**Hand-over note: information figure for departure halls**

I visited a service company that runs passenger information at airports. Its own workshop builds and repairs the equipment it puts in the halls. It wants a standing, life-size female figure in its turquoise dress and cap. She answers speech and touch at the hall's entrance, turns and nods her head toward the speaker, and offers a touch screen on her hands.

Volume is 40 a year. It is a mid-priced product: passengers see it from close by, so looks count, but 40 a year must pay for any tooling.

What they need:

- Height 1.6 to 2.0 m. Everything, hands included, within a circle 800 mm across. 75 kg at most.
- Stone floor: no drilling. Nothing round the feet higher than 20 mm, because of trolleys and tripping.
- Portrait touch screen, 15 inches or more, on a VESA 200 pattern (200 x 200 mm, M6) so that spares can be swapped.
- Head turns at least 40° and nods at least 12° each way, and goes from side to side within 2 s. It must yield to a hand and not trap fingers.
- A finger's push of 20 N may move the screen 3 mm at most.
- Misuse without damage or tipping: 300 N against the screen's top edge, 250 N on the glass, 300 N leaning down on the screen's top edge 82 mm off its middle, 100 N pushing the brow back or pulling the chin forward.
- The hall provides 24 V, 150 W and a network. Both 5 mm leads come over the floor from behind, under a cover strip, with M8 screw plugs (A- and D-coded).
- Staff can stop the head at once (ISO 13850). Passengers in front see no controls.
- Indoors near an outside door, 5 to 35 °C, wet floor cleaning, 18 hours a day.
- One technician can service the electronics with the figure in place.

---

## What passengers will do to her

The worst load is the 300 N shove on the screen's top edge. I place that edge 1,445 high and lean the glass back 17°, so the shove splits into 287 N backward and 88 N downward. About the floor that is 287 × 1.445 = 415 N m. The second case is 300 N down on the housing's top edge. It acts 150 ahead of the shoulders and 82 off the middle.

## Four choices that set the layout

| Question | Taken | Rejected | Why it loses |
|---|---|---|---|
| Standing up | Steel plate on four bonded floor discs | Free-standing ballast, 800 across | Needs (415 − 88 × 0.565) / (0.4 × 9.81) = 93 kg; the limit is 75 |
| Structure | Steel frame under thin shells | Load-bearing nylon legs, 90 across, 3 wall | At 20 N on the middle of the glass, 1.25 m up, FL³/3EI gives 5 mm from the legs alone; steel tubes give 0.4 |
| Arms | Rigid, joined by the screen's cradle | Driven elbows | The shove puts 30 N m on each elbow; a 3 N m servo cannot hold it, and neither arm could move alone |
| Neck turn | Servo beside a hollow spindle | Servo on the neck's axis | It blocks the head's lead, and takes every push on the head |

## Holding on to a floor nobody may drill

The plate is 10 thick and 672 across, under a spun stainless skin 700 across and 16 high. Four turned steel discs, 60 across, are bonded to the stone. Each has a tapped M8 boss that stands in the plate. The screws clamp the plate onto the discs, so the rubber pad is not squeezed by their preload. Its holes are 61 across, so it drops over the bonded discs.

With 65 kg on the axis and the rear discs as pivot, the shove lifts each front disc with (415 − 33 − 135) / (2 × 0.424) ≈ 290 N. Over 2,780 mm² of epoxy that is 0.10 MPa.

## From the screen down to the feet

- **Ribs:** two, 8 thick and 29 deep at the foot. 150 N × 366 / 1,100 mm³ = 50 MPa.
- **Wrist plates:** 12 thick. The groove for the arm tube leaves 5.8 in the middle, and this is the weakest section: 51.5 N m / 277 mm³ = 186 MPa. S235 would leave a margin of only 1.26, so these two are S355 and the rest of the frame is S235.
- **Arm tubes:** 25 x 4. 51.5 N m / 1,206 mm³ = 43 MPa at the wrist.
- **Leg tubes:** 40 x 4, unbroken from foot to hip. 196 N m / 3,710 mm³ = 53 MPa; even three times that at a screw hole stays below 235.

The wrist joint has oversize holes, because two welded arms never end exactly in line.

## A neck that turns, nods and gives way

**Turn.** A bus servo stalls at 3 N m, and I use a third of that. A 28:56 spur pair gives 1 × 2 × 0.95 = 1.9 N m. A 1.5 kg head with an 80 mm radius of gyration, brought to 90°/s in 0.2 s, needs about 0.08 N m. The servo's 77 rpm gives 231°/s after the gears, against the 90 used.

The spindle runs in two 6805 bearings, 27 between centres. With the head level, 100 N on the brow loads the upper one with 100 × 233.5 / 27 = 865 N. The servo drives through a slotted dog and a cross pin, so none of this reaches it.

**Nod.** A second servo of the same type sits inside the head, on a folded fork. Two flanged bearings, 55 apart, carry the head. I estimate that it asks a quarter of the rated 1 N m; this is still to be tested.

**Yielding.** Current limits hold each servo to 1 N m, which is 1 / 0.112 = 9 N at the chin in the nod, and 1.9 / 0.096 = 20 N sideways in the turn. A push that beats this and the gears' friction drives the head onto its stops, at 50° of turn and 17° of nod. With the head tipped back to its stop, the brow is 84 above the nod axis, so 100 N on it is 8.4 N m, or about 430 N on a nod stop's land of 3 x 5: 29 MPa on nylon.

## Forty figures a year

| Pieces | Material | Process | What it asks of the shape |
|---|---|---|---|
| Floor plate, flanges, cradle, ribs | S235 | Laser | Flat blanks; holes and tabs place the welds |
| Legs, spine, shoulder bar | S235 tube | Sawn | Square ends |
| Arm tubes | S235 tube | Bent | One bend, radius 50, same for both arms |
| Wrist plates | S355 | Laser, milled | Groove open toward the elbow |
| Neck housings, spindle | 6061 | Turned | Both turn-bearing seats bored in one chucking |
| Fork, tray, hanger, screen housing | 5052 | Laser, folded | Nod seats reamed in line after folding |
| Wheel, dogs; pinion, nod shafts | Brass; free-cutting steel | Turned; gears hobbed | Round blanks |
| Bezel | 6061 | Milled | Glass rebate and panel pocket from opposite faces |
| Bodice, head, arms, hands, boots | PA12 | Powder printed, painted | Mostly 3 walls, bosses inside |
| Skirt, shins | PA6 | Rotomoulded | Even 4 and 3 walls, round rims, ends routed open |

Printing needs no tools and lets bosses and hinge lugs grow inside curved shells. Skirt and shins are plain closed bodies, so simple moulds suit them.

The main bought parts are the servos, bearings, panel, touch glass, display driver, computer, microphone array, presence sensor, fan, speakers, switches and lock.

## Leads through a body that comes apart

Power goes up the left leg and network up the right. Each is gripped by a gland on top of its leg. Inside the plate they lie in channels, closed by pad and skin; the hall's plugs meet sealed sockets under a flush lid at the rear rim.

Display power and USB run down the left arm tube and video down the right. Slim plugs, 10.5 x 6, pass the 17 bore. The nod servo's 3.5 lead rises through the spindle.

Two step-down converters, each behind a 3 A fuse, feed the computer side and the servos. The stop button on the back cuts only the servos, so the screen stays alive.

## Building her, and getting back in

1. Weld and coat the frames. Set the plate on its bonded discs, bolt on the legs and screw it down; slide on boots, shins and knees.
2. Add pelvis, skirt, belt and spine, then turn drive and electronics tray.
3. Close the two front halves of the bodice, screwed from behind. Fit fork, arms, cradle, hands and screen.
4. Fit head and cap, then the back with its hatch. On site, plate and legs are screwed to the bonded discs first, and the upper body follows.

The locked hatch gives the main switch, fan and fuse guard. The back shell and belt cover come off for the computer. Four set screws, reached through the skirt, free the whole upper body once the leads are unplugged.

## Check against the brief

| Target | Verdict |
|---|---|
| 1.6 to 2.0 m high | Met: 1,814 |
| Within 800 across | Met: about 725 over the fingertips |
| 75 kg | To be tested: budgeted at 65 kg, so weigh the first one |
| No drilling, 20 high | Met: bonded, 16 |
| Screen 15 inches, VESA 200 | Met: 17.3 inches; 200 x 200, M6. A spare brings its own threads and could not be screwed to tapped straps, so the straps are drilled clear and the threads are in four steel plates bonded inside the housing. The screws go in from behind, where a 4 mm key, 70 long, has over 100 of room |
| Turn 40° | Met: 45° |
| Nod 12° | **Missed beyond 9° of turn.** The 15° bow shrinks by a third of a degree per degree of turn, to keep the jaw clear of the collar. The collar's rim must drop until a 12° bow clears it by 25, a finger's room, at full turn; how far is to be worked out, with the neck it bares |
| Side to side in 2 s | Met: 90° at 90°/s, 1 s plus ramps |
| 3 mm at 20 N | To be tested: legs give 0.4 with the push at mid-glass and 0.6 at the top; the joints add more |
| Misuse loads | To be tested: the sections worked out above hold, but pelvis plate, welds, hip clamps, neck and floor bond are not proved |
| Yields, traps no finger | Yielding to be tested; **fingers missed:** a fingertip can enter the wedge gaps at nape and chin, where only the 1 N m limit guards it. A soft gaiter from head to neck must close them; its drag on the nod, its room in the closing gaps and its hold against a fingertip are to be tested |
| 24 V, 150 W, M8 plugs | Met: 105 W |
| Stop, hidden controls | Met in layout; stop circuit to be tested |
| Answers speech, faces the speaker | Not shown: microphones and loudspeakers are drawn; understanding and finding a speaker in the hall's noise are to be tested |
| 5 to 35 °C, wet cleaning, 18 h a day | To be tested: heat in torso and screen at 35 °C, and water at the inlet and under the skin. The hours of servos and fan must be set against their makers' rated lives before release |
| Service in place | Met in layout: the torso opens from behind, the screen from the front |
| Mid price, tooling paid by 40 a year | Not costed: parts, labour and the moulds' share in each figure must be worked out before the moulds are ordered |

Other trade-offs: until she is anchored, about 130 N at the brow tips her. So the discs are set out with a template, bonded and cured first, and the upper body goes on only once plate and legs are screwed down, in the workshop too, whose floor keeps four discs of its own. The seam at the nape can show a step of 0.5. Half the glass lies above 1,250, so the software keeps its buttons on the lower half for wheelchair users.

Still to be drawn; the model below shows none of it:

- Neck gaiter: no release without it.
- Lower collar: it holds the release up too, as the brief asks for the 12° nod.

design.py (build123d, millimetres) builds the pieces and their assembly, and ends with product, the parts list, where each made piece names the folder of its shop programs. Its other words: bodies: what moves as one, the first standing still; joins: how the copies of a body hold; joints: a tree, each at 0 in the pose drawn; after: joints that move first; holds_by: the pair that keeps a setting, or hand, or load; couples: gears, screws, belts and cables; cables: drawn only; order: each copy with the way it comes from, and how far; show: about six seconds of the product at work; stands: false if it is held, hung or bolted down; mounted: what a wall, door or bench holds; beside: lies by the product; carries: the load of its use; yearly: how many are made in a year; spec: the ratings, loads, sizes and flows of such a product; turn: leaves its place by turning; drives: what moves each axis; tools: tool points with their payload. Part 1 of 5:

FILE: design.py
"""Airport information humanoid: a standing kiosk figure with a turning, nodding head and a touch screen on its hands.

x is forward, y is the figure's left, z is up from the floor.
"""

import functools
import math

from build123d import *


# ================================================================ sizes
# ---- skeleton
SOLE_Z = 16
LEG_X, LEG_Y = -18, 58
HEM_Z, BELT_Z0, BELT_Z1 = 634, 1172, 1264
SHOULDER_X, SHOULDER_Y, SHOULDER_Z = -8, 188, 1436
ARMHOLE_Y = 140
UPPER_L, UPPER_LEAN = 260, 4.5  # shoulder to elbow; the elbow hangs behind the shoulder
FORE_DROP, FORE_TOE = 27, 7  # the forearm points down and inward
SLEEVE_FROM, SLEEVE_TO = 50, 243  # along the forearm, from the elbow
NECK_X, NOD_Z = SHOULDER_X, 1642
TURN_RANGE, NOD_RANGE = 45, 15  # each way
TURN_STOP_AT, NOD_STOP_AT = 50, 17  # the hard stops
BROW_Z, CAP_Z = 1685, 1739
SCREEN_X, SCREEN_Z, SCREEN_LEAN = 285, 1054, 17  # lower front edge of the glass
SCREEN_W, SCREEN_L, SCREEN_T = 250, 410, 50

# ---- skin
# A row is one level of a shell: height, back, front, half width, fullness behind and in front
# (2 is an ellipse), fall of the level toward the front in per cent, and its middle across.
WALL, SEAM, FIT = 3, 0.3, 0.5  # FIT: play of a printed hole
BOOT_ROWS = [(22, -78, 148, 44, 2.9, 2.5), (38, -79, 147, 45, 2.9, 2.4), (54, -79, 130, 44, 2.8, 2.2), (70, -78, 94, 42, 2.6, 2.1), (95, -76, 58, 40, 2.4, 2),
             (125, -70, 32, 38, 2.2, 2), (150, -62, 20, 36, 2.1, 2), (160, -57, 18, 35, 2.1, 2)]
TOE_CAP, TOE_CAP_Z = 3, 40  # up to this height the toe's wall is so much thicker
WELT_ROWS = [(SOLE_Z, -79, 149, 45, 2.9, 2.5), (20, -81, 151, 47, 2.9, 2.5), (26, -81, 151, 47, 2.9, 2.5)]
INSTEP_ROWS = [(48, 40, 124, 20, 2.6, 2.6), (62, 20, 118, 24, 2.6, 2.8), (78, 0, 87, 26, 2.6, 2.8), (100, -16, 59, 26, 2.6, 2.8), (128, -24, 35, 24, 2.6, 2.7), (156, -24, 23, 21, 2.6, 2.6)]
SHIN_ROWS = [(160, -52, 14, 31, 2.1, 2), (200, -52, 13, 30, 2.1, 2), (250, -58, 15, 34, 2.1, 2), (310, -72, 21, 42, 2.1, 2), (370, -85, 29, 50, 2.1, 2),
             (430, -94, 34, 54, 2.1, 2, 5), (475, -92, 36, 54, 2.1, 2, 20), (510, -78, 37, 51, 2.1, 2, 38), (532, -60, 37, 47, 2.1, 2, 52)]
KNEE_ROWS = [(532, -58, 35, 45, 2.1, 2, 52), (555, -54, 40, 46, 2.2, 2.1, 30), (585, -56, 46, 48, 2.3, 2.2, 8), (610, -52, 47, 46, 2.3, 2.2), (630, -52, 46, 44, 2.2, 2.2), (670, -54, 46, 45, 2.2, 2.2)]
# the knee's front is two faceted plates with a step between them; a row is height, front, half width of the front facet and of the plate
THIGH_PLATE_ROWS = [(598, 53, 13, 29), (612, 58, 14, 31), (636, 42, 12, 27)]
KNEECAP_ROWS = [(519, 34, 6, 16), (526, 46, 9, 20), (544, 45, 10, 23), (588, 63, 15, 34), (602, 64, 15, 34)]
KNEE_FACET, KNEE_PLATE_X = 45, 20  # the plates' flanks fall back at this angle, and their sides run into the knee
SKIRT_ROWS = [(HEM_Z, -92, 102, 135, 2.1, 2.2), (720, -100, 105, 142, 2.1, 2.2), (810, -112, 108, 151, 2.1, 2.2), (900, -131, 107, 163, 2.1, 2.1), (970, -141, 103, 169, 2.1, 2.1),
              (1030, -135, 99, 163, 2.1, 2.1), (1090, -113, 93, 147, 2.1, 2.1), (1135, -96, 87, 133, 2.1, 2.1), (BELT_Z0, -83, 83, 122, 2.1, 2.1)]
BELT_ROWS = [(BELT_Z0, -76, 77, 115, 2.1, 2.1), (1195, -68, 75, 108, 2.2, 2.1), (1222, -64, 74, 104, 2.2, 2.1), (1245, -64, 75, 105, 2.3, 2.1), (BELT_Z1, -65, 77, 107, 2.3, 2.1)]
BODICE_ROWS = [(BELT_Z1, -67, 80, 110, 2.3, 2.1), (1300, -73, 85, 119, 2.6, 2.2), (1340, -81, 92, 129, 2.8, 2.4), (1375, -87, 95, 138, 2.9, 2.5), (1410, -91, 92, 149, 2.9, 2.5),
               (1445, -91, 82, 157, 2.8, 2.4), (1475, -88, 69, 159, 2.6, 2.4, 5), (1495, -83, 58, 149, 2.4, 2.4, 11), (1510, -78, 48, 118, 2.2, 2.2, 20), (1520, -74, 42, 86, 2.1, 2, 28), (1528, -70, 36, 60, 2, 2, 33)]
BUST_Y, BUST_Z, BUST_H, BUST_SPREAD = 63, 1366, 28, (92, 76, 86)  # each side swells out of the rows, and fades across, downward and upward
FLANK_Y, FLANK_BLEND = ARMHOLE_Y - 0.5, 16  # chest, back and shoulder roll softly into the armhole's flat
COLLAR_ROWS = [(1489, -91, 100, 104, 2.1, 1.8, 49), (1511, -84, 81, 89, 2.1, 1.8, 43), (1533, -76, 63, 74, 2, 1.9, 36), (1556, -67, 51, 58, 2, 2, 29)]
COLLAR_EDGE = (1430, -82, 88, 75, 2.1, 1.6, 0, 0)  # seen from above
HEAD_ROWS = [(1592, -56, 73, 46, 2, 1.9, 33), (1599, -66, 85, 57, 2, 1.9, 31), (1628, -86, 96, 71, 2.1, 1.8, 20), (1660, -96, 104, 80, 2.2, 1.8, 8), (BROW_Z, -100, 108, 84, 2.2, 1.9, 2),
             (1705, -102, 105, 85, 2.2, 2), (1722, -100, 99, 83, 2.2, 2), (CAP_Z, -93, 93, 79, 2.2, 2.1)]
BROW_ROWS = [(BROW_Z, -60, 115, 80, 2, 2.2), (1692, -60, 117, 81, 2, 2.2), (1705, -60, 111, 81, 2, 2.2), (1722, -60, 104, 79, 2, 2.2), (CAP_Z, -60, 98, 76, 2, 2.3)]  # it runs out at the temples
KEEL_ROWS = [(1584, 72, 88, 4, 2, 1.6), (1610, 78, 100, 9, 2, 1.6), (1652, 86, 108, 11, 2, 1.6), (1690, 90, 113, 11, 2, 1.6)]  # the ridge down the middle of the face
CAP_ROWS = [(CAP_Z, -90, 97, 77, 2.2, 2.3), (1760, -85, 96, 75, 2.2, 2.3, 5), (1779, -79, 93, 72, 2.2, 2.3, 11), (1787, -74, 88, 68, 2.2, 2.3, 12), (1800, -55, 63, 52, 2.1, 2.1, 12),
            (1810, -32, 31, 28, 2, 2, 11), (1814, -11, 7, 8, 2, 2, 10)]
UPPER_ARM_ROWS = [(1208, -69, 21, 41, 2.3, 2.3, 0, 190), (1250, -68, 24, 43, 2.3, 2.3, 0, 190), (1320, -63, 30, 43, 2.3, 2.3, 0, 189), (1390, -58, 36, 43, 2.3, 2.3, 0, 187),
                  (1430, -55, 38, 46, 2.3, 2.3, 0, 181), (1460, -52, 37, 56, 2.3, 2.3, 0, 164), (1482, -45, 31, 57, 2.2, 2.2, 0, 145), (1494, -33, 19, 45, 2.1, 2.1, 0, 133), (1500, -20, 6, 30, 2, 2, 0, 126)]
FOREARM_ROWS = [(SLEEVE_FROM, -29, 29, 30, 2.1, 2.1), (70, -33, 32, 33, 2.1, 2.1), (115, -35, 34, 35, 2.1, 2.1), (180, -33, 33, 33, 2.1, 2.1), (SLEEVE_TO, -31, 31, 31, 2.1, 2.1)]
# wrist and palm run along the forearm: distance from the elbow, back of the hand, palm, half width
PALM_ROWS = [(236, -23, 20, 21, 3, 2), (252, -23, 20, 21, 3, 2), (270, -23, 19, 24, 2.8, 2, 0, 2), (288, -23, 15, 31, 2.8, 2.2, 0, 7), (305, -21, 8, 37, 3, 2.6, 0, 11),
             (320, -17, 5, 39, 3.4, 3.2, 0, 12), (329, -9, 2, 35, 3.4, 3.2, 0, 12)]
# a finger is a row of knuckles: x, y, z and thickness
FINGERS = [[(232, 161, 1035, 16), (252, 164, 1029, 17), (277, 163, 1028, 16), (301, 158, 1030, 15), (315, 152, 1039, 14), (328, 145, 1054, 11)],
           [(234, 144, 1033, 15), (254, 145, 1028, 17), (279, 144, 1028, 16), (301, 140, 1031, 15), (314, 135, 1040, 14), (325, 130, 1054, 11)],
           [(234, 127, 1033, 15), (253, 127, 1028, 16), (276, 126, 1028, 16), (296, 123, 1031, 15), (308, 119, 1039, 13), (318, 115, 1052, 11)],
           [(238, 111, 1030, 12), (252, 110, 1028, 14), (270, 109, 1029, 14), (287, 107, 1032, 13), (298, 104, 1039, 12), (306, 101, 1048, 10)]]
THUMB = [(196, 157, 1062, 28), (226, 164, 1061, 29), (256, 167, 1065, 20), (281, 164, 1064, 16), (302, 157, 1060, 11)]
THUMB_BALL = [(200, 157, 1056, 22), (222, 159, 1050, 32), (240, 158, 1046, 32), (259, 155, 1041, 23)]
WRIST_PLAY = 1  # in the sleeve's mouth
ELBOW_D, ELBOW_W, ELBOW_EDGE, ELBOW_FACE_D, ELBOW_PIP_D = 68, 62, 7, 46, 4
ELBOW_NECK_D, ELBOW_NECK_L, ELBOW_CONE_D, ELBOW_MOUTH_D = 48, 39, 58, 53
DISC_D, DISC_W = 88, 30
HOOD_Z, HOOD_R = 1478, 26  # the arm's cap reaches in over the disc
KNEE_X, KNEE_Z, KNEE_BOSS_D, KNEE_HUB_D, KNEE_W = -5, 601, 60, 34, 108
SKIRT_WALL, ROTO_EDGE = 4, 6  # skirt and shins are rotomoulded nylon, with round rims
NECK_D = 98
NECK_TOP, NECK_NOTCH = 17, (22, 40, 15)  # inside the head the column ends in a ball about the nod axis, notched for the axles: depth, width, flare
COLLAR_BORE, V_NECK_Z, V_NECK_ANGLE, V_NECK_FALL, COLLAR_CREASE = 104, 1541, 18, 26, 1.5  # the V starts on the neck's axis, and falls toward the front
SEAM_X, SEAM_LEAN, YOKE_Z = -30, 15, 1471  # the back of the dress parts behind the arms and under the yoke
BODICE_PEGS, PEG_D, PEG_L = [(76, 1280), (93, 1330), (104, 1380), (86, 1425), (-81, 1484)], 4, 6  # x and z: they align the halves, whose seam lies behind the screen
LOCATING_PEG, PEG_SLOT_L = BODICE_PEGS[3], 6  # the peg next to the chest screws has a round hole, the others have slots

# ---- fasteners
CLEAR = {2: 2.4, 3: 3.4, 4: 4.5, 6: 6.6, 8: 9}
CAP_HEAD = {2: (3.8, 2, 1.5), 3: (5.5, 3, 2.5), 4: (7, 4, 3), 6: (10, 6, 5), 8: (13, 8, 6)}  # ISO 4762: across, high, key
BUTTON_HEAD = {3: (5.7, 1.65, 2), 4: (7.6, 2.2, 2.5), 6: (10.5, 3.3, 4)}  # ISO 7380
SUNK_HEAD, SUNK_KEY = 2.24, {3: 2, 4: 2.5, 8: 5}  # ISO 10642
TAPPING_D, TAPPING_L, TAPPING_PILOT, TAPPING_RECESS = 2.9, 9.5, 2.3, 6.5
BOSS_D, BOSS_RECESS, BOSS_FLOOR = 14, 8.5, 6  # a shell's boss for an M4 screw into the frame
GROMMET_HOLE = 16
STANDOFF_D, STANDOFF_L = 4.2, 8
INSERT, WASHER = {3: (4, 6), 4: (5, 8)}, (6.4, 12, 1.6)  # heat-set inserts: across, long; ISO 7089 M6
WELD_PLAY, WELD_SHORT = 0.3, 1  # a tube or tab stands in a hole of its plate, and ends short of the plate's far face
LEAD_IN = 0.5
PIN_PRESS, RING_PRESS, BOND = 0.02, 0.01, 0.4  # interference of dowels and of bearing rings; room for epoxy in a printed seat

# ---- floor plate
PLATE_D, PLATE_T, PAD_T = 672, 10, 5
SKIN_D, SKIN_T, SKIN_TOP_D, SKIN_RIM_Z = 700, 1, 676, 7
ANCHOR_CIRCLE, ANCHOR_M, ANCHOR_CAP_D, ANCHOR_HOLE = 600, 8, 24.6, 25
ANCHOR_D, ANCHOR_H, ANCHOR_BOSS_D, ANCHOR_SEAT = 60, 9.5, 12, 12.5  # steel discs, bonded on the hall's floor; they take the screws' preload past the rubber
PAD_PLAY = 1  # the pad's holes are so much wider than the anchors, and drop over them
CHANNEL_W, CHANNEL_X, CHANNEL_R, CABLE_HOLE, BUSH_WALL, BUSH_L = 10, (-210, -100), 30, 20, 1.8, 9  # a channel to each leg, closed by pad and skin
BAY_X, BAY_W, BAY_R, BAY_WALL, BAY_RIB, BAY_FLOOR, BULKHEAD_X = -226, 72, 4, 5, 10, 1.2, -257  # the inlet stands in a notch of the plate's rear rim, and bears a heel
LID_T, LID_SCREW_X = 2.5, (-234, -321, -330)
SILL_X, SILL_END, SILL_H = -316, -326, 9  # the hall's leads are clamped on a sill; the clamp seats on the rib between them
SOCKET_Y, FLOOR_LEAD_D, LEAD_SQUEEZE = 18, 5, 0.7
M8_SOCKET, M8_FLANGE, M8_NUT, M8_PLUG = (8, 14, 12), (11, 3), (10, 3), (10, 34, 6)  # IEC 61076-2-104 and -114: thread, nose, tail; flats, thickness; across, long, screwed on
STRIP_W, STRIP_H, STRIP_L, STRIP_WAY, STRIP_AT = 60, 13, 600, (22, 8), (-368, 100)  # it passes behind the plate; only its first length is drawn
STRIP_NOTCH = (52, 6)

# ---- legs, pelvis and spine
LEG_D, LEG_WALL, LEG_PLAY = 40, 4, 1  # precision tube, EN 10305; its wall gives the M4 screws one diameter of thread
FOOT_T, FOOT_X, FOOT_PITCH, FOOT_R, FOOT_ROOM = 8, 14, (88, 36), 12, 1  # the flange stands on the plate, in an opening of the skin
LEG_CAP_T, GLAND_WAY = 6, 28  # the glands stay on the legs when the upper body is lifted off
BOOT_SCREW_Z, KNEE_SCREW_Z, THIN_WALL = 135, 652, 2.5
KNEE_SET = 3  # the knee is set down on the moulded shin by so much either way
PELVIS_SIZE, PELVIS_R, PELVIS_T = (130, 196), 55, 6
SOCKET_D, SOCKET_BORE, SOCKET_L, SOCKET_SCREWS, KEY_HOLE = 54, 40.3, 70, (14, 46), 8  # a key reaches the set screws through the back of the skirt
WAIST_HOLE_X, WAIST_HOLE, WAIST_HOLE_R = 7, (98, 144), 20
AIR_HOLE_X, AIR_HOLE = -21, 36  # the fan draws its air up through the skirt
HEM_HOLE_X, HEM_HOLE = 5, (160, 236)
WAIST_SCREWS = [(10, 86), (10, -86), (-53, 30), (-53, -30)]
BELT_FLOOR, BELT_SEAM_X, BELT_LUG_Y, BELT_MIDDLE_Z = 4, -15, 90, 1220
LUG_W, LUG_L = 14, 16  # a lug for a tapping screw runs out into its shell's wall
WAIST_GAP, WAIST_LIP, WAIST_LIP_INSET = 2, 7, 2  # the belt's lip slides in the bodice, and takes up the spread of the moulded skirt
SPINE_W, SPINE_WALL, SPINE_R = 40, 4, 6
BAR_W, BAR_WALL, BAR_R, BAR_ACCESS = 30, 2, 4, 8  # its screws go in through the far wall and clamp the near one
SPINE_FOOT, SPINE_FOOT_T, SPINE_FOOT_PITCH, SPINE_FOOT_R = (54, 100), 6, (28, 74), 6
FLANGE_D, FLANGE_T, FLANGE_CIRCLE, DOWEL_D, DOWEL_L = 70, 8, 54, 6, 12
BAR_CABLE_Y = 100
CHEST_SCREW_Y, PILLAR_Y = 58, 79  # the shoulder bar carries the front of the bodice, and on pillars its back
BODICE_LUGS = [(102, 34), (118, 100)]  # across and up the seam: the screws that close it

# ---- arms
HUB_D, HUB_L, HUB_FLANGE_T, HUB_SEAT = 40, 66, 6, 8
ARM_D, ARM_WALL, ARM_BEND_R, ARM_END, ARM_PLAY = 25, 4, 50, 208, 0.5
ARM_SHELL_SCREWS, ARM_COVER_SCREWS = (70, 185), (95, 160)  # down from the shoulder
WRIST_PLATE_FROM, WRIST_PLATE_TO, WRIST_PLATE_W, WRIST_PLATE_T = 150, 295, 30, 12
WRIST_SINK, WRIST_GROOVE, WRIST_GROOVE_R = 6, (21.4, 6.2), 6.5  # the tube lies on the edges of a groove, against its end
WRIST_NOSE_FROM, WRIST_NOSE_W, HAND_FLOOR = 215, 16, 3.5
SLEEVE_SCREW, CRADLE_SCREWS, HAND_SCREW = 195, (256, 273), 287  # along the forearm
ELBOW_SCREW_R, ELBOW_SCREW_ANGLES, ELBOW_BOSS_D = 16, (170, 255), 10
CRADLE_T, CRADLE_R, CRADLE_FROM, CRADLE_TO, CRADLE_W = 12, 5, 245, 285, 334
CRADLE_HOLE = 8.5  # its play on the M6 screws takes up the spread of the welded arms
RIB_Y, RIB_T, RIB_TIP, RIB_TOE, RIB_TAB = 62, 8, 10, 3, 14
STRAP_L, STRAP_W, STRAP_T = 224, 30, 5
LEAD_COVER_TO, LEAD_COVER_Y, LEAD_COVER_Z, LEAD_COVER_R = 290, (86, 145), 23, 6  # on the cradle, from the wrist to the screen's inlet
LEAD_COVER_BOSS_D, LEAD_COVER_BOSS_L, LEAD_COVER_GAP, LEAD_COVER_SCREW_Y = 30, 26, 2, (96, 116)
LEAD_NOTCH_Y = 128  # the leads come in from the wrist

# ---- screen unit, in the plane of the glass
GLASS, GLASS_T, GLASS_PLAY, TAPE_T, SCREEN_R = (243, 403), 3, 1, 1, 6  # the glass lies flush in a rebate, on foam tape that seals it
BEZEL_T, BEZEL_RIM, BEZEL_PLAY, SPIGOT_R = 19, 7, 0.4, 3
VIEW, VIEW_R = (218, 385), 4.5  # round a 17.3 inch active area of 215 x 382
PANEL, PANEL_T, PANEL_PLAY, PANEL_Z = (227, 390), 5, 0.5, -7  # the panel lies behind the bezel's ledge, clear of the glass
CORNER_D, CORNER_IN = 8, 3  # reliefs for the panel's corners
TAIL_X, TAIL_WAY, TAIL_GAP = -14, (30, 12), 1.5  # the touch sensor's tail passes between ledge and panel
CLAMP_Y, CLAMP, CLAMP_T, PAD_X, PAD = 110, (244, 16), 2, 100, (20, 16, 8)  # two bars press the panel's frame on the ledge with foam pads
HOUSING_T, HOUSING_R = 2, 2
VESA, VESA_Y = 200, 175  # VESA 200, close to the side walls
VESA_PLATE = (30, 14, 5)  # the screen carries the threads, as any spare does
BEZEL_SCREW_X, BEZEL_SCREW_Z = 82, -13
INLET_X, INLET_Y = 102, 34
LEAD_CLAMP, LEAD_CLAMP_Y, LEAD_CLAMP_PITCH, LANE_X, ARM_LEAD_D = (34, 12, 9), 120, 22, 3, 4  # strain relief behind each inlet
SPEAKER, SPEAKER_X, SPEAKER_Z, SPEAKER_PITCH, SPEAKER_CONE = (62, 24, 18), 86, -32, 52, (42, 18)  # in the bottom wall, toward the user
SPEAKER_SLOT, SPEAKER_SLOT_PITCH, SPEAKER_SLOTS = (3, 14), 5.5, 7
VENT, VENT_PITCH, VENT_COUNT, VENT_Y = (4, 30), 12, 13, (215, 372)
DRIVER, DRIVER_AT, DRIVER_PITCH = (120, 70), (0, 280), (110, 60)
TOUCH, TOUCH_AT, TOUCH_PITCH, TOUCH_STANDOFF_L = (60, 18), (-24, 0), (52, 0), 6  # on the upper panel clamp: it comes off with the glass
PCB_T = 1.6
MIC_POD, SENSOR_POD = (146, 88, 30), (104, 80, 22)  # width at the root and at the tip, height
POD_FRONT, POD_DEPTH, POD_SCREW_X = -8, 32, 34
POD_CABLE_Z, POD_CABLE_HOLE = -28, 12
MIC_Y, MIC_PORT_D, MIC_BOARD = 13, 3, (80, 16)
MIC_PORTS = [(-24, 8), (-14, 10), (0, 20), (14, 10), (24, 8)]
SENSOR_D, SENSOR_Y, SENSOR_DOME, SENSOR_BASE_D, SENSOR_BASE_L = 12, 11, 7, 14, 5

# ---- neck
NECK_PLATE, NECK_PLATE_T, NECK_PLATE_R, NECK_PLATE_BORE, NECK_PLATE_PITCH = (64, 92), 4, 5, 35, (14, 76)
SERVO_SHELF, SHELF_HOLE = (36, 94), 13  # behind the shoulder bar: the pinion's housing stands on it, and the turn servo hangs under it, behind the hatch
HANGER_W, HANGER_T, HANGER_R, HANGER_SPAN, HANGER_L, HANGER_PITCH = 32, 2, 2, 60, 94, (18, 82)
TURN_BEARING, PINION_BEARING, HUB_BEARING = (25, 28.8, 37, 7), (8, 10.6, 16, 5), (15, 17.9, 24, 5)  # 6805, 688 and 6802: bore, inner ring, outside, width
NOD_BEARING, BEARING_FLANGE = PINION_BEARING, (2, 1.1)  # the nod runs in F688 and F6802, whose flanges are so much larger, and so thick
NECK_HOUSING_D, NECK_HOUSING_L, NECK_HOUSING_LIP, NECK_HOUSING_MOUTH, NECK_HOUSING_CIRCLE = 54, 36, 2, 33.5, 46
PINION_HOUSING_D, PINION_HOUSING_BORE, PINION_HOUSING_CIRCLE = 28, 14, 22
OUTER_SPACER, INNER_SPACER, PINION_SPACER = (33, 36.9), (25.2, 28.5), (8.2, 10.5)  # bore and outside
CLIP, CLIP_SLOT = (6, 12, 0.7), 0.75  # DIN 6799 6: groove, outside, thickness
PINION_END_D, PINION_END_Z, CROSS_PIN_D, CROSS_PIN_L, CROSS_PIN_Z = 7.5, (-3, -13), 3, 12, -9.5
DOG_D, DOG_L, DOG_TOP, DOG_SLOT = 20, 9, -7, (3.05, 5)  # the cross pin floats in the dog's slot, so the servo bears torque only
SPINDLE_D, SPINDLE_BORE, SPINDLE_TOP_Z, SPINDLE_PILOT, SPINDLE_END = 32, 16, 1612, 28.5, 3.4
SPINDLE_FLANGE_D, SPINDLE_FLANGE_T, SPINDLE_CIRCLE = 48, 5, 24
CIRCLIP_GROOVE, CIRCLIP_SLOT = 23.9, 1.3  # DIN 471 25 x 1.2
MODULE, WHEEL_TEETH, PINION_TEETH, BACKLASH, WHEEL_W, PINION_W = 1, 56, 28, 0.1, 8, 9
WHEEL_SCREW_R, WHEEL_SCREW_ANGLES, WHEEL_BORE, WHEEL_GAP = 20, (80, 180, 280), 28.6, 2  # the gears run clear above both housings
STOP_PIN_D, STOP_SLOT_W, TURN_STOP_R = 4, 4.6, 22
NOD_SHELF_Z, NOD_SHELF_W, NOD_SHELF_T, NOD_SHELF_REACH = 20, 46, 12, 8  # the carrier's shelf lands on the sloped crown of the fork's right cheek
AXLE_PLAY, AXLE_FLANGE_D, AXLE_FLANGE_T, AXLE_SCREW_R, AXLE_BOSS_D, AXLE_BOSS_T = 0.01, 38, 3, 13, 36, 8  # the flanges overhang their bosses, to be drawn by hand
AXLE_SHOULDER_D, NOD_HUB_SHOULDER_D = 10.5, 17.5  # each touches its bearing's inner ring only
SERVO_L, SERVO_W, SERVO_H, SERVO_AXIS = 46.5, 28.5, 34, 11.25
SERVO_HOLES = [(x, y) for x in (8, -32) for y in (-11, 11)]
HORN_D, HORN_T, HORN_CIRCLE, HORN_BOSS, HORN_SHOULDER = 20.5, 2, 16, 8, 12
THROAT_Z, NECK_FOOT_D, NECK_GAP = 1508, 80, 1.5  # the head's well closes round the neck's ball, so that no finger reaches the drive
DECK_T, DECK_HUB_D, DECK_HUB_L, DECK_SCREW_X = 4, 52, 12, 21
FELT_D, FELT_T, FELT_GAP = 90, 3, 1.5  # a dust baffle: it runs clear of the collar's floor, and does not brake the neck
FORK_W, FORK_L, FORK_T, FORK_R, FORK_BORE, FORK_GAP = 58, 52, 5, 6.5, 14, 2.5
FORK_TOP, FORK_TOP_L, FORK_CROWN = 40, 38, 18  # above the nod axis: the left cheek holds the servo, the right one ends in the hard stops
CROWN_TOP_L, CROWN_LAND = 12, 3  # the shelf meets only a land at each end of the crown, far from the axis
CHEEK_HOLE = 4  # its play on the M3 screws lets the dog centre the nod servo
CARRIER_T, CARRIER_LEG_T, CARRIER_L, CARRIER_WEB, CARRIER_WEB_Z = 10, 6, 64, 4, 48
ROOF_T, HEAD_SCREW_PITCH, ROOF_PILOT_D = 6, (50, 44), 20
CAP_SCREW_X, CAP_SCREW_Y, CAP_SCREW_Z = -70, 22, 1748

# ---- torso electrics; places are in the tray's plane, seen from behind
TRAY_Z, TRAY_W, TRAY_H, TRAY_T, TRAY_R, TRAY_FLANGE = 1186, 156, 226, 1.5, 1.5, 14
TRAY_SCREWS = [(x, y) for x in (-10, 10) for y in (6, 218)]
COMPUTER, COMPUTER_Y, COMPUTER_PITCH = (110, 88, 30), 67, (72, 100)
BOARD, BOARD_AT, BOARD_PITCH, BOARD_HOLE = (116, 80), (-15, 167), (102, 72), 3.2
GUARD, GUARD_T, GUARD_R, GUARD_GAP = (116, 55), 1.5, 1.5, 1  # with the tray, it shuts fuses and converters in metal; the plugs stay outside
GUARD_PITCH, GUARD_PILLAR_L, GUARD_PILLAR_AF = (99, 0), 20, 5.5
GUARD_SLOT, GUARD_SLOT_PITCH, GUARD_SLOTS, GUARD_SLOT_Y = (2, 14), 7, 12, 10
PLUG_ROW = 32
PLUG_OUT = {"switch": 1.5}  # this socket stands so far outside its row, with its latch away from the fire guard
BOARD_PLUGS = {"computer": (-39, -1), "supply": (-24, -1), "stop": (-9, -1), "fan": (21, -1),
               "display": (-39, 1), "turn servo": (-25, 1), "nod servo": (-10, 1), "usb": (5, 1), "switch": (36, 1)}  # place along the board, and row
PORT_SIZE, USB_C, MICRO_HDMI, LAN_SIZE = (12, 5), (8.3, 2.5), (5.8, 2.2), (12, 9)
PORTS = {"power": (-1, 98, 21, PORT_SIZE), "board usb": (-1, 66, 21, PORT_SIZE),
         "screen usb": (-1, 82, 8, USB_C), "video": (1, 82, 8, MICRO_HDMI)}  # side, up the tray, off it, socket
PORT_DEPTH, PLUG_L, LAN_Y, LAN_OFF = 7, 14, 48, 21
SLIM_PLUG = (10.5, 6)  # round-edged moulding at both ends of the arms' leads: it passes the grommets' bore of 12
PLUG_GRIP = 0.04  # the sockets' springs squeeze a plug by so much
SWITCH_AT, SWITCH_HOLE, SWITCH_CABLE_AT, SWITCH_CABLE_HOLE = (57, 165), 20, (57, 207), 12
STOP_X, STOP_HOLE, STOP_PAD_D = -66, 16.5, 36

# ---- rear hatch
HATCH_W, HATCH_TOP, HATCH_R, HATCH_GAP = 140, 1452, 14, 0.5
HINGE_X, HINGE_Z, HINGE_R, HINGE_PIN_D, HINGE_PIN_L, KNUCKLE_D, KNUCKLE_L, HATCH_SWING = -55, 1298, 25, 4, 20, 11, 12, 85
LOCK_X, LOCK_Z, LOCK_DOOR = -90, 1422, 7
STRIKE_W, STRIKE_LAP, STRIKE_RAMP = 44, 8, 2
FAN_X, FAN_Z, FAN_SCREW_L = -64, 1328, 22
HATCH_BOSS_D, HATCH_PILOT_L = 8, 8
GRILLE_HOLE, GRILLE_RINGS = 5.3, ((6.5, 6), (13, 12), (19.5, 18))

# ---- bought boards and leads; a part on a board is x, y, length, width, height
DRIVER_PORTS, DRIVER_PORT_H, SPEAKER_SOCKET_X = {"video": (-1, 0), "screen usb": (1, 10)}, 3.4, 45  # side, and place along it
DRIVER_PARTS = [(-10, 0, 20, 20, 5), (22, 8, 12, 12, 2), (-34, -14, 8, 8, 1.5), (54, -10, 12, 9, 6), (0, -32, 26, 6, 4), (32, -32, 8, 6, 5), (-26, -32, 10, 6, 5), (36, 32, 10, 6, 5),
                (-SPEAKER_SOCKET_X, -32, 8, 6, 5), (SPEAKER_SOCKET_X, -32, 8, 6, 5), *((side * 56, y, 8, 10, DRIVER_PORT_H) for side, y in DRIVER_PORTS.values())]
TOUCH_PARTS = [(8, 0, 9, 9, 1.5), (-10, -6, 10, 6, 5), (-10, 7, 20, 4, 3)]
MIC_PARTS = [(0, 0, 10, 6, 1.5), (-22, 0, 8, 8, 1.2)]
CORE_D, CORE_PITCH = 1.2, 2.5  # twin leads of fan and speakers
BEND_FACTOR = 3.3  # a lead bends with at least so many diameters of radius


# ================================================================ modelling aids
def level(z, back, front, half, full_back, full_front, fall, middle, sculpt=None):
    """The closed outline of one row; sculpt moves each of its points."""
    x, reach, points, count = (back + front) / 2, (front - back) / 2, [], 44 if sculpt else 20
    for k in range(count):
        turn = math.pi * (1 + (1 + 2 * k) / count)
        c, s = math.cos(turn), math.sin(turn)
        full = (full_back + full_front) / 2 + c * (full_front - full_back) / 2
        r = (abs(c) ** full + abs(s) ** full) ** (-1 / full)
        points.append(Vector(x + reach * r * c, middle + half * r * s, z - fall / 100 * reach * r * c))
    return Wire([Edge.make_spline([sculpt(point) for point in points] if sculpt else points, periodic=True, parameters=list(range(count + 1)))])


def even(rows, count):
    """Rows at even steps, on curves that pass through the given ones and never overshoot them."""
    rows = [(*row, 0, 0)[:8] for row in rows]
    steps = [math.hypot(b[0] - a[0], max(abs(v - u) for u, v in zip(a[1:4], b[1:4]))) for a, b in zip(rows, rows[1:])]
    rates = [[(v - u) / h for u, v in zip(a, b)] for a, b, h in zip(rows, rows[1:], steps)]
    slopes = [rates[0], *([2 * p * q / (p + q) if p * q > 0 else 0 for p, q in zip(a, b)] for a, b in zip(rates, rates[1:])), rates[-1]]
    out = []
    for i in range(count):
        s, k = i * sum(steps) / (count - 1), 0
        while k < len(steps) - 1 and s > steps[k]:
            s, k = s - steps[k], k + 1
        t, h = s / steps[k], steps[k]
        out.append([(1 + 2 * t) * (1 - t) ** 2 * a + t * (1 - t) ** 2 * h * p + t * t * (3 - 2 * t) * b + t * t * (t - 1) * h * q
                    for a, b, p, q in zip(rows[k], rows[k + 1], slopes[k], slopes[k + 1])])
    return out


def inset(rows, wall):
    """The rows of the room behind a wall, which keeps its thickness where the skin slopes."""
    out = []
    for k, row in enumerate(rows):
        a, b = rows[max(k - 1, 0)], rows[min(k + 1, len(rows) - 1)]
        tilt = (b[6] * (b[2] - b[1]) - a[6] * (a[2] - a[1])) / 200  # how much more the back rises than the middle
        runs = [(b[i] - a[i], b[0] - a[0] + end * tilt, abs(end) * row[6] / 100) for i, end in ((1, 1), (2, -1), (3, 0))]
        back, front, half = (wall * min(math.hypot(out, up) / abs(up + fall * out), 3.5) for out, up, fall in runs)
        out.append([row[0], row[1] + back, row[2] - front, row[3] - half, *row[4:]])
    return out


def body(rows, wall=0, below=0, above=0, at=Plane.XY, sculpt=None):
    """A smooth solid through the rows or, with a wall, the room inside it; its ends run on by below and above, or stop short."""
    rows = inset(even(rows, 2 * len(rows) + 2), wall)
    for end, way, more in ((0, 1, -below), (-1, -1, above)):
        z = rows[end][0] + more
        while way * (z - rows[end + way][0]) > 0:
            del rows[end]
        a, b = rows[end], rows[end + way]
        rows[end] = [u + (v - u) * (z - a[0]) / (b[0] - a[0]) for u, v in zip(a, b)]
    return Solid.make_loft([at * level(*row, sculpt) for row in (even(rows, len(rows)) if below or above else rows)])


def finger(knuckles, count=22):
    """A smooth, tapering limb through the knuckles, with a round tip."""
    stations = list(range(len(knuckles)))
    bone = Edge.make_spline([Vector(knuckle[:3]) for knuckle in knuckles])
    girth = Edge.make_spline([Vector(100 * k, knuckles[k][3]) for k in stations], parameters=stations)
    tip, rings = 0.7 * knuckles[-1][3], []
    for k in range(count):
        t = sin(90 * k / (count - 0.6))
        into_tip = max(1 - (1 - t) * bone.length / tip, 0)
        plane = Plane(bone @ t, x_dir=(bone % t).cross(Vector(0, -1, 0)), z_dir=bone % t)
        rings.append(Wire.make_circle((girth @ t).Y / 2 * math.sqrt(1 - into_tip**2), plane))
    return Solid.make_loft(rings)


def rod(a, b, d, d_end=None):
    """A cylinder, or a cone, from a to b."""
    a, b = Vector(a), Vector(b)
    plane = Plane(a, z_dir=b - a)
    return Solid.make_cone(d / 2, d_end / 2, (b - a).length, plane) if d_end else Solid.make_cylinder(d / 2, (b - a).length, plane)


def block(x, y, z):
    """A box between two values on each axis."""
    return Solid.make_box(abs(x[1] - x[0]), abs(y[1] - y[0]), abs(z[1] - z[0]), Plane((min(x), min(y), min(z))))


def sin(degrees):
    return math.sin(math.radians(degrees))


def cos(degrees):
    return math.cos(math.radians(degrees))


def seat(point, way):
    """The place of a screw: under its head, z pointing out of the work."""
    return Plane(point, z_dir=way).location


def grid(pitch, at=(0, 0)):
    """The corners of a rectangular hole pattern."""
    return sorted({(at[0] + i * pitch[0] / 2, at[1] + j * pitch[1] / 2) for i in (-1, 1) for j in (-1, 1)})


def polar(r, angles):
    return [(r * cos(a), r * sin(a)) for a in angles]


def on(points, z, down=False):
    """Seats at these points of a level face."""
    return [seat((x, y, z), (0, 0, -1 if down else 1)) for x, y in points]


def drill(places, d, depth, above=0):
    """Holes in the part that is being built, from above each place down to depth under it."""
    with Locations(*[place * Pos(0, 0, (above - depth) / 2) for place in places]):
        Cylinder(d / 2, depth + above, mode=Mode.SUBTRACT)


def countersink(places, m, depth):
    with Locations(*places):
        CounterSinkHole(CLEAR[m] / 2, SUNK_HEAD * m / 2, depth, 90)


def shell_screw_holes(places):
    drill(places, CLEAR[4], BOSS_FLOOR + 1)
    drill(places, BOSS_RECESS, 0, 70)


def insert_holes(places, m):
    drill(places, INSERT[m][0], INSERT[m][1] + 2)


def turned(profile):
    """Revolves an outline of (diameter, z) corners about the z axis."""
    with BuildSketch(Plane.XZ) as outline:
        Polygon(*[(d / 2, z) for d, z in profile], align=None)
    revolve(outline.sketch, Axis.Z)


def folded_channel(plane, width, depth, length, t, r):
    """A U of sheet, its web on the plane's x axis, its legs rising along the plane's y."""
    with BuildSketch(plane) as section:
        RectangleRounded(width, 3 * depth, r + t, align=(Align.CENTER, Align.MIN))
        with Locations((0, t)):
            RectangleRounded(width - 2 * t, 3 * depth, r, align=(Align.CENTER, Align.MIN), mode=Mode.SUBTRACT)
        Rectangle(width, 2 * depth, mode=Mode.INTERSECT)
    extrude(section.sketch, length / 2, both=True)


# ================================================================ catalogue units, to their data sheets
# ---- DIN 471 circlip
EXTERNAL_CIRCLIP_T = 1.2  # ring thickness
EXTERNAL_CIRCLIP_LUG = 4.4  # height of the lugs, across the ring
EXTERNAL_CIRCLIP_B = 3  # ring's width opposite the gap
EXTERNAL_CIRCLIP_HOLE = 2  # plier holes
EXTERNAL_CIRCLIP_WIDE = 4  # width of a lug, along the ring
EXTERNAL_CIRCLIP_GROOVE = 23.9  # groove diameter
EXTERNAL_CIRCLIP_GAP = 4.2  # gap between the lugs, fitted


def make_external_circlip_ring():
    inner = EXTERNAL_CIRCLIP_GROOVE / 2  # it sits on the groove's floor
    across = EXTERNAL_CIRCLIP_GAP / 2 + EXTERNAL_CIRCLIP_WIDE / 2  # from the middle to a plier hole
    with BuildPart() as ring:
        with BuildSketch() as flat:
            with Locations((0, 0.2 * EXTERNAL_CIRCLIP_B)):
                Circle(inner + 0.8 * EXTERNAL_CIRCLIP_B)  # off centre: the ring thins towards its lugs
            with Locations((-across, -0.6 * inner), (across, -0.6 * inner)):
                Rectangle(EXTERNAL_CIRCLIP_WIDE, inner + EXTERNAL_CIRCLIP_LUG, align=(Align.CENTER, Align.MAX))
            Circle(inner + EXTERNAL_CIRCLIP_LUG, mode=Mode.INTERSECT)
            Circle(inner, mode=Mode.SUBTRACT)
            Rectangle(EXTERNAL_CIRCLIP_GAP, inner + 2 * EXTERNAL_CIRCLIP_LUG, align=(Align.CENTER, Align.MAX), mode=Mode.SUBTRACT)
            fillet(flat.vertices(), 0.15 * EXTERNAL_CIRCLIP_B)
            down = math.sqrt((inner + EXTERNAL_CIRCLIP_LUG - EXTERNAL_CIRCLIP_HOLE) ** 2 - across**2)
            with Locations((-across, -down), (across, -down)):
                Circle(EXTERNAL_CIRCLIP_HOLE / 2, mode=Mode.SUBTRACT)  # for the pliers
        extrude(amount=EXTERNAL_CIRCLIP_T)
    return ring.part


# ---- grommet for a 16 mm hole
RUBBER_GROMMET_HOLE = 16  # hole in the panel
RUBBER_GROMMET_T = 2  # panel thickness
RUBBER_GROMMET_BORE = 12  # bore, for the cable
RUBBER_GROMMET_OD = 21  # flange diameter
RUBBER_GROMMET_F = 2  # flange thickness, each side
RUBBER_GROMMET_H = 6  # height over all
RUBBER_GROMMET_SKIN = 0  # skin that closes the bore at the outer face, 0 if open


def make_rubber_grommet_grommet():
    with BuildPart() as grommet:
        with Locations((0, 0, RUBBER_GROMMET_F / 2), (0, 0, -RUBBER_GROMMET_T - RUBBER_GROMMET_F / 2)):
            Cylinder(RUBBER_GROMMET_OD / 2, RUBBER_GROMMET_F)
        fillet(grommet.edges(), 0.4 * RUBBER_GROMMET_F)
        with Locations((0, 0, -RUBBER_GROMMET_T / 2)):
            Cylinder(RUBBER_GROMMET_HOLE / 2, RUBBER_GROMMET_T)  # the groove that the panel sits in
        with Locations((0, 0, RUBBER_GROMMET_F - RUBBER_GROMMET_SKIN)):
            Cylinder(RUBBER_GROMMET_BORE / 2, RUBBER_GROMMET_H - RUBBER_GROMMET_SKIN, align=(Align.CENTER, Align.CENTER, Align.MAX), mode=Mode.SUBTRACT)
        rims = grommet.edges().filter_by(GeomType.CIRCLE).filter_by(lambda e: abs(e.radius - RUBBER_GROMMET_BORE / 2) < 0.01).sort_by(Axis.Z)
        fillet(rims[:1] if RUBBER_GROMMET_SKIN else rims, 0.2 * RUBBER_GROMMET_F)
    return grommet.part


# ---- grommet for a 12 mm hole
TRAY_GROMMET_HOLE = 12  # hole in the panel
TRAY_GROMMET_T = 1.5  # panel thickness
TRAY_GROMMET_BORE = 8  # bore, for the cable
TRAY_GROMMET_OD = 16  # flange diameter
TRAY_GROMMET_F = 2  # flange thickness, each side
TRAY_GROMMET_H = 5.5  # height over all
TRAY_GROMMET_SKIN = 0  # skin that closes the bore at the outer face, 0 if open


def make_tray_grommet_grommet():
    with BuildPart() as grommet:
        with Locations((0, 0, TRAY_GROMMET_F / 2), (0, 0, -TRAY_GROMMET_T - TRAY_GROMMET_F / 2)):
            Cylinder(TRAY_GROMMET_OD / 2, TRAY_GROMMET_F)
        fillet(grommet.edges(), 0.4 * TRAY_GROMMET_F)
        with Locations((0, 0, -TRAY_GROMMET_T / 2)):
            Cylinder(TRAY_GROMMET_HOLE / 2, TRAY_GROMMET_T)  # the groove that the panel sits in
        with Locations((0, 0, TRAY_GROMMET_F - TRAY_GROMMET_SKIN)):
            Cylinder(TRAY_GROMMET_BORE / 2, TRAY_GROMMET_H - TRAY_GROMMET_SKIN, align=(Align.CENTER, Align.CENTER, Align.MAX), mode=Mode.SUBTRACT)
        rims = grommet.edges().filter_by(GeomType.CIRCLE).filter_by(lambda e: abs(e.radius - TRAY_GROMMET_BORE / 2) < 0.01).sort_by(Axis.Z)
        fillet(rims[:1] if TRAY_GROMMET_SKIN else rims, 0.2 * TRAY_GROMMET_F)
    return grommet.part


# ---- grommet for a 12 mm hole in the screen housing
POD_GROMMET_HOLE = 12  # hole in the panel
POD_GROMMET_T = 2  # panel thickness
POD_GROMMET_BORE = 8  # bore, for the cable
POD_GROMMET_OD = 16  # flange diameter
POD_GROMMET_F = 2  # flange thickness, each side
POD_GROMMET_H = 6  # height over all
POD_GROMMET_SKIN = 0  # skin that closes the bore at the outer face, 0 if open


def make_pod_grommet_grommet():
    with BuildPart() as grommet:
        with Locations((0, 0, POD_GROMMET_F / 2), (0, 0, -POD_GROMMET_T - POD_GROMMET_F / 2)):
            Cylinder(POD_GROMMET_OD / 2, POD_GROMMET_F)
        fillet(grommet.edges(), 0.4 * POD_GROMMET_F)
        with Locations((0, 0, -POD_GROMMET_T / 2)):
            Cylinder(POD_GROMMET_HOLE / 2, POD_GROMMET_T)  # the groove that the panel sits in
        with Locations((0, 0, POD_GROMMET_F - POD_GROMMET_SKIN)):
            Cylinder(POD_GROMMET_BORE / 2, POD_GROMMET_H - POD_GROMMET_SKIN, align=(Align.CENTER, Align.CENTER, Align.MAX), mode=Mode.SUBTRACT)
        rims = grommet.edges().filter_by(GeomType.CIRCLE).filter_by(lambda e: abs(e.radius - POD_GROMMET_BORE / 2) < 0.01).sort_by(Axis.Z)
        fillet(rims[:1] if POD_GROMMET_SKIN else rims, 0.2 * POD_GROMMET_F)
    return grommet.part


# ---- cable gland M12 x 1.5, without its locknut
CABLE_GLAND_D = 12  # entry thread, major diameter
CABLE_GLAND_TL = 8  # length of the entry thread, from the hexagon
CABLE_GLAND_RING = 1  # sealing ring under the hexagon, squeezed
CABLE_GLAND_S = 15  # spanner size of body and dome nut
CABLE_GLAND_H = 21  # height above the panel, tightened
CABLE_GLAND_HEX = 5.0  # top of the body's hexagon above the panel
CABLE_GLAND_NECK = 12.4  # neck inside the dome nut
CABLE_GLAND_SEAL = 9.8  # outside of the seal
CABLE_GLAND_CMAX = 7  # thickest cable


def cable_gland_helper(s, z, h):
    with BuildPart() as hexagon:
        with Locations((0, 0, z)):
            Cylinder(0.578 * s, h, align=(Align.CENTER, Align.CENTER, Align.MIN))
        chamfer(hexagon.faces().sort_by(Axis.Z)[-1].edges(), 0.05 * s)
        with BuildSketch(Plane.XY.offset(z)):
            RegularPolygon(s / 2, 6, major_radius=False)
        extrude(amount=h, mode=Mode.INTERSECT)
    return hexagon.part

def make_cable_gland_body():
    r, top, end = CABLE_GLAND_D / 2, 0.66 * CABLE_GLAND_H, CABLE_GLAND_RING - CABLE_GLAND_TL
    with BuildPart() as body:
        add(cable_gland_helper(CABLE_GLAND_S, CABLE_GLAND_RING, CABLE_GLAND_HEX - CABLE_GLAND_RING))
        with BuildSketch(Plane.XZ):  # entry thread below, neck for the dome nut above
            Polygon((0, end), (r - 0.7, end), (r, end + 0.7), (r, CABLE_GLAND_RING + 0.5), (CABLE_GLAND_NECK / 2, CABLE_GLAND_RING + 0.5), (CABLE_GLAND_NECK / 2, top), (0, top), align=None)
        revolve(axis=Axis.Z)
        with BuildSketch(Plane.XZ):  # cable bore, and the pocket of the seal
            Polygon((0, -CABLE_GLAND_TL - 1), (CABLE_GLAND_CMAX / 2 + 0.4, -CABLE_GLAND_TL - 1), (CABLE_GLAND_CMAX / 2 + 0.4, CABLE_GLAND_HEX), (CABLE_GLAND_SEAL / 2, CABLE_GLAND_HEX), (CABLE_GLAND_SEAL / 2, top + 1), (0, top + 1), align=None)
        revolve(axis=Axis.Z, mode=Mode.SUBTRACT)
    return body.part


def make_cable_gland_seal():
    with BuildPart() as seal:
        with BuildSketch(Plane.XZ):
            Polygon((CABLE_GLAND_CMAX / 2, CABLE_GLAND_HEX), (CABLE_GLAND_SEAL / 2 - 0.05, CABLE_GLAND_HEX), (CABLE_GLAND_SEAL / 2 - 0.05, 0.7 * CABLE_GLAND_H), (CABLE_GLAND_CMAX / 2 + 0.6, 0.93 * CABLE_GLAND_H), (CABLE_GLAND_CMAX / 2, 0.93 * CABLE_GLAND_H), align=None)
        revolve(axis=Axis.Z)
        with BuildSketch():  # the sealing ring under the hexagon
            Circle(CABLE_GLAND_S / 2)
            Circle(CABLE_GLAND_D / 2 + 0.1, mode=Mode.SUBTRACT)
        extrude(amount=CABLE_GLAND_RING)
    return seal.part


def make_cable_gland_dome_nut():
    low, mouth = CABLE_GLAND_HEX + 1, CABLE_GLAND_CMAX / 2 + 0.7
    with BuildPart() as nut:
        add(cable_gland_helper(CABLE_GLAND_S, low, 0.64 * CABLE_GLAND_H - low))
        with BuildSketch(Plane.XZ):  # the rounded dome
            with BuildLine():
                Polyline((0, low), (0.48 * CABLE_GLAND_S, low), (0.48 * CABLE_GLAND_S, 0.7 * CABLE_GLAND_H))
                RadiusArc((0.48 * CABLE_GLAND_S, 0.7 * CABLE_GLAND_H), (mouth + 0.5, CABLE_GLAND_H), -0.42 * CABLE_GLAND_S)
                Polyline((mouth + 0.5, CABLE_GLAND_H), (0, CABLE_GLAND_H), (0, low))
            make_face()
        revolve(axis=Axis.Z)
        with BuildSketch(Plane.XZ):  # thread, then the cone that squeezes the seal
            Polygon((0, low - 1), (CABLE_GLAND_NECK / 2 + 0.05, low - 1), (CABLE_GLAND_NECK / 2 + 0.05, 0.67 * CABLE_GLAND_H), (CABLE_GLAND_SEAL / 2, 0.7 * CABLE_GLAND_H + 0.1), (mouth, 0.93 * CABLE_GLAND_H), (mouth, CABLE_GLAND_H + 1), (0, CABLE_GLAND_H + 1), align=None)
        revolve(axis=Axis.Z, mode=Mode.SUBTRACT)
    return nut.part


# ---- hardened pin 4 x 16
HARDENED_DOWEL_PIN_D = 4  # diameter, m6
HARDENED_DOWEL_PIN_L = 16  # length over all
HARDENED_DOWEL_PIN_C = 0.63  # length of the lead chamfer, 15 degrees


def make_hardened_dowel_pin_pin():
    with BuildPart() as pin:
        with Locations((0, 0, HARDENED_DOWEL_PIN_C)):
            Cylinder(HARDENED_DOWEL_PIN_D / 2, HARDENED_DOWEL_PIN_L - HARDENED_DOWEL_PIN_C, align=(Align.CENTER, Align.CENTER, Align.MIN))
        fillet(pin.edges().sort_by(Axis.Z)[-1], 0.08 * HARDENED_DOWEL_PIN_D)  # the end that is struck
        Cone(HARDENED_DOWEL_PIN_D / 2 - HARDENED_DOWEL_PIN_C * math.tan(math.radians(15)), HARDENED_DOWEL_PIN_D / 2, HARDENED_DOWEL_PIN_C, align=(Align.CENTER, Align.CENTER, Align.MIN))  # the lead
    return pin.part


# ---- hexagon pillars; these sizes are M4 x 30
HEXAGON_STANDOFF_M = 4  # thread, major diameter
HEXAGON_STANDOFF_L = 30  # length
HEXAGON_STANDOFF_AF = 7  # width across flats
HEXAGON_STANDOFF_DEPTH = 10  # thread depth from each end; half of L where it runs right through


def make_hexagon_standoff_standoff(m=HEXAGON_STANDOFF_M, length=HEXAGON_STANDOFF_L, flats=HEXAGON_STANDOFF_AF):
    up = (Align.CENTER, Align.CENTER, Align.MIN)
    with BuildPart() as standoff:
        Cylinder(0.59 * flats, length, align=up)
        chamfer(standoff.edges().filter_by(GeomType.CIRCLE), 0.08 * flats)  # turned ends, which cut the hexagon's corners
        with BuildSketch():
            RegularPolygon(flats / 2, 6, major_radius=False, rotation=30)
        extrude(amount=length, mode=Mode.INTERSECT)
        with Locations((0, 0, 0), (0, 0, length - HEXAGON_STANDOFF_DEPTH)):
            Cylinder(m / 2, HEXAGON_STANDOFF_DEPTH, align=up, mode=Mode.SUBTRACT)  # threads, at their major diameter
    return standoff.part


# ---- main switch
ROUND_ROCKER_SWITCH_HOLE = 20  # hole in the panel
ROUND_ROCKER_SWITCH_BEZEL = 23  # bezel's diameter
ROUND_ROCKER_SWITCH_LIP = 2  # bezel's height above the panel
ROUND_ROCKER_SWITCH_PANEL_MIN = 0.8  # thinnest panel
ROUND_ROCKER_SWITCH_PANEL_MAX = 2.5  # thickest panel
ROUND_ROCKER_SWITCH_DEPTH = 14  # body behind the panel's front, without terminals
ROUND_ROCKER_SWITCH_BALL = 16.6  # rocker's diameter
ROUND_ROCKER_SWITCH_TIP = 10  # rocker's tilt to either side
ROUND_ROCKER_SWITCH_TABS = [(x, y) for x in (-4, 4) for y in (-3.5, 3.5)]  # terminals' places
ROUND_ROCKER_SWITCH_TAB = 4.8  # terminals' width
ROUND_ROCKER_SWITCH_TAB_T = 0.8  # terminals' thickness
ROUND_ROCKER_SWITCH_TAB_L = 8  # terminals' length


def make_round_rocker_switch_body():
    r, down = ROUND_ROCKER_SWITCH_HOLE / 2 - 0.15, (Align.CENTER, Align.CENTER, Align.MAX)
    with BuildPart() as body:
        Cylinder(ROUND_ROCKER_SWITCH_BEZEL / 2, ROUND_ROCKER_SWITCH_LIP, align=(Align.CENTER, Align.CENTER, Align.MIN))
        fillet(body.edges().group_by(Axis.Z)[-1], ROUND_ROCKER_SWITCH_LIP / 2)
        Cylinder(r, ROUND_ROCKER_SWITCH_DEPTH, align=down)
        with BuildSketch(Plane.XZ):
            for s in (-1, 1):
                with BuildLine():
                    Polyline((s * (r - 1), -ROUND_ROCKER_SWITCH_PANEL_MIN), (s * (r + 0.15), -ROUND_ROCKER_SWITCH_PANEL_MIN), (s * (r + 0.9), -ROUND_ROCKER_SWITCH_PANEL_MAX - 0.4), (s * (r - 0.2), -ROUND_ROCKER_SWITCH_DEPTH + 1), (s * (r - 1), -ROUND_ROCKER_SWITCH_DEPTH + 1), close=True)
                make_face()
        extrude(amount=2.5, both=True)  # sprung wings: their slope grips the hole's back edge at any panel thickness
        Sphere(ROUND_ROCKER_SWITCH_BALL / 2 + 0.2, mode=Mode.SUBTRACT)  # the seat that the rocker tips in
        with Locations(*[(x, y, 0.5 - ROUND_ROCKER_SWITCH_DEPTH) for x, y in ROUND_ROCKER_SWITCH_TABS]):
            Box(ROUND_ROCKER_SWITCH_TAB, ROUND_ROCKER_SWITCH_TAB_T, ROUND_ROCKER_SWITCH_TAB_L + 0.5, align=down)
        with Locations(*[Location((x, y, 3 - ROUND_ROCKER_SWITCH_DEPTH - ROUND_ROCKER_SWITCH_TAB_L), (90, 0, 0)) for x, y in ROUND_ROCKER_SWITCH_TABS]):
            Cylinder(ROUND_ROCKER_SWITCH_TAB / 6, 2, mode=Mode.SUBTRACT)
    return body.part


def make_round_rocker_switch_rocker():
    r, up = ROUND_ROCKER_SWITCH_BALL / 2, ROUND_ROCKER_SWITCH_LIP - 0.2
    with BuildPart() as rocker:
        with Locations(Location((0, 0, 0), (ROUND_ROCKER_SWITCH_TIP, 0, 0))):
            Sphere(r)  # a ball cut to a rocker, so that it tips in its seat without a gap
            with Locations((0, 0, -r / 2)):
                Box(2 * r, 2 * r, r, align=(Align.CENTER, Align.CENTER, Align.MAX), mode=Mode.SUBTRACT)
            for side, align in ((1, Align.MIN), (-1, Align.MAX)):
                with Locations(Location((0, 0, up), (side * ROUND_ROCKER_SWITCH_TIP, 0, 0))):
                    Box(3 * r, 3 * r, 2 * r, align=(Align.CENTER, align, Align.MIN), mode=Mode.SUBTRACT)
            with Locations(Location((0, 0, up), (ROUND_ROCKER_SWITCH_TIP, 0, 0))):
                with Locations((0, r / 2, 0)):
                    Box(r / 12, r / 3, 0.4, mode=Mode.SUBTRACT)  # I
            with Locations(Location((0, 0, up), (-ROUND_ROCKER_SWITCH_TIP, 0, 0))):
                with Locations((0, -r / 2, 0)):
                    Torus(r / 6, r / 24, mode=Mode.SUBTRACT)  # O
    return rocker.part


# ---- ISO 13850 stop button
EMERGENCY_STOP_D = 16  # threaded body in the hole
EMERGENCY_STOP_COLLAR = 20  # collar diameter
EMERGENCY_STOP_COLLAR_H = 5  # collar height
EMERGENCY_STOP_HEAD = 30  # mushroom head diameter
EMERGENCY_STOP_HEAD_H = 14  # head height
EMERGENCY_STOP_RISE = 27  # head's top above the panel, without a key
EMERGENCY_STOP_TRAVEL = 4  # travel to the latch
EMERGENCY_STOP_KEY_D = 0  # lock barrel in the head, 0 for twist release
EMERGENCY_STOP_PANEL = 2  # panel thickness that it is drawn for
EMERGENCY_STOP_MAX_PANEL = 3.5  # thickest panel
EMERGENCY_STOP_NUT = 20  # fixing ring diameter
EMERGENCY_STOP_NUT_H = 4  # fixing ring height
EMERGENCY_STOP_DEEP = 28  # depth behind the panel's front, without solder tabs
EMERGENCY_STOP_BLOCK_W = 8.8  # width of one contact block
EMERGENCY_STOP_BLOCK_L = 17.8  # length of the contact blocks
EMERGENCY_STOP_BLOCKS = 2  # contact blocks side by side
EMERGENCY_STOP_SCREW = 0  # head of a terminal screw, turned from behind (0: solder tabs)
EMERGENCY_STOP_TERM_W = 2.8  # solder tab's width (0: screw terminals)
EMERGENCY_STOP_TERM_T = 0.5  # solder tab's thickness
EMERGENCY_STOP_TERM_L = 6  # solder tab's length


def make_emergency_stop_body():
    with BuildPart() as body:
        Cylinder(EMERGENCY_STOP_COLLAR / 2, EMERGENCY_STOP_COLLAR_H, align=(Align.CENTER, Align.CENTER, Align.MIN))
        fillet(body.edges().group_by(Axis.Z)[-1], 1.2)
        Cylinder(EMERGENCY_STOP_D / 2, EMERGENCY_STOP_MAX_PANEL + EMERGENCY_STOP_NUT_H + 2, rotation=(180, 0, 0), align=(Align.CENTER, Align.CENTER, Align.MIN))
        with Locations((0, 0, EMERGENCY_STOP_COLLAR_H)):
            Cylinder(0.41 * EMERGENCY_STOP_D + 0.15, 2 * EMERGENCY_STOP_TRAVEL + 2, mode=Mode.SUBTRACT)  # the head's stem slides here
    return body.part
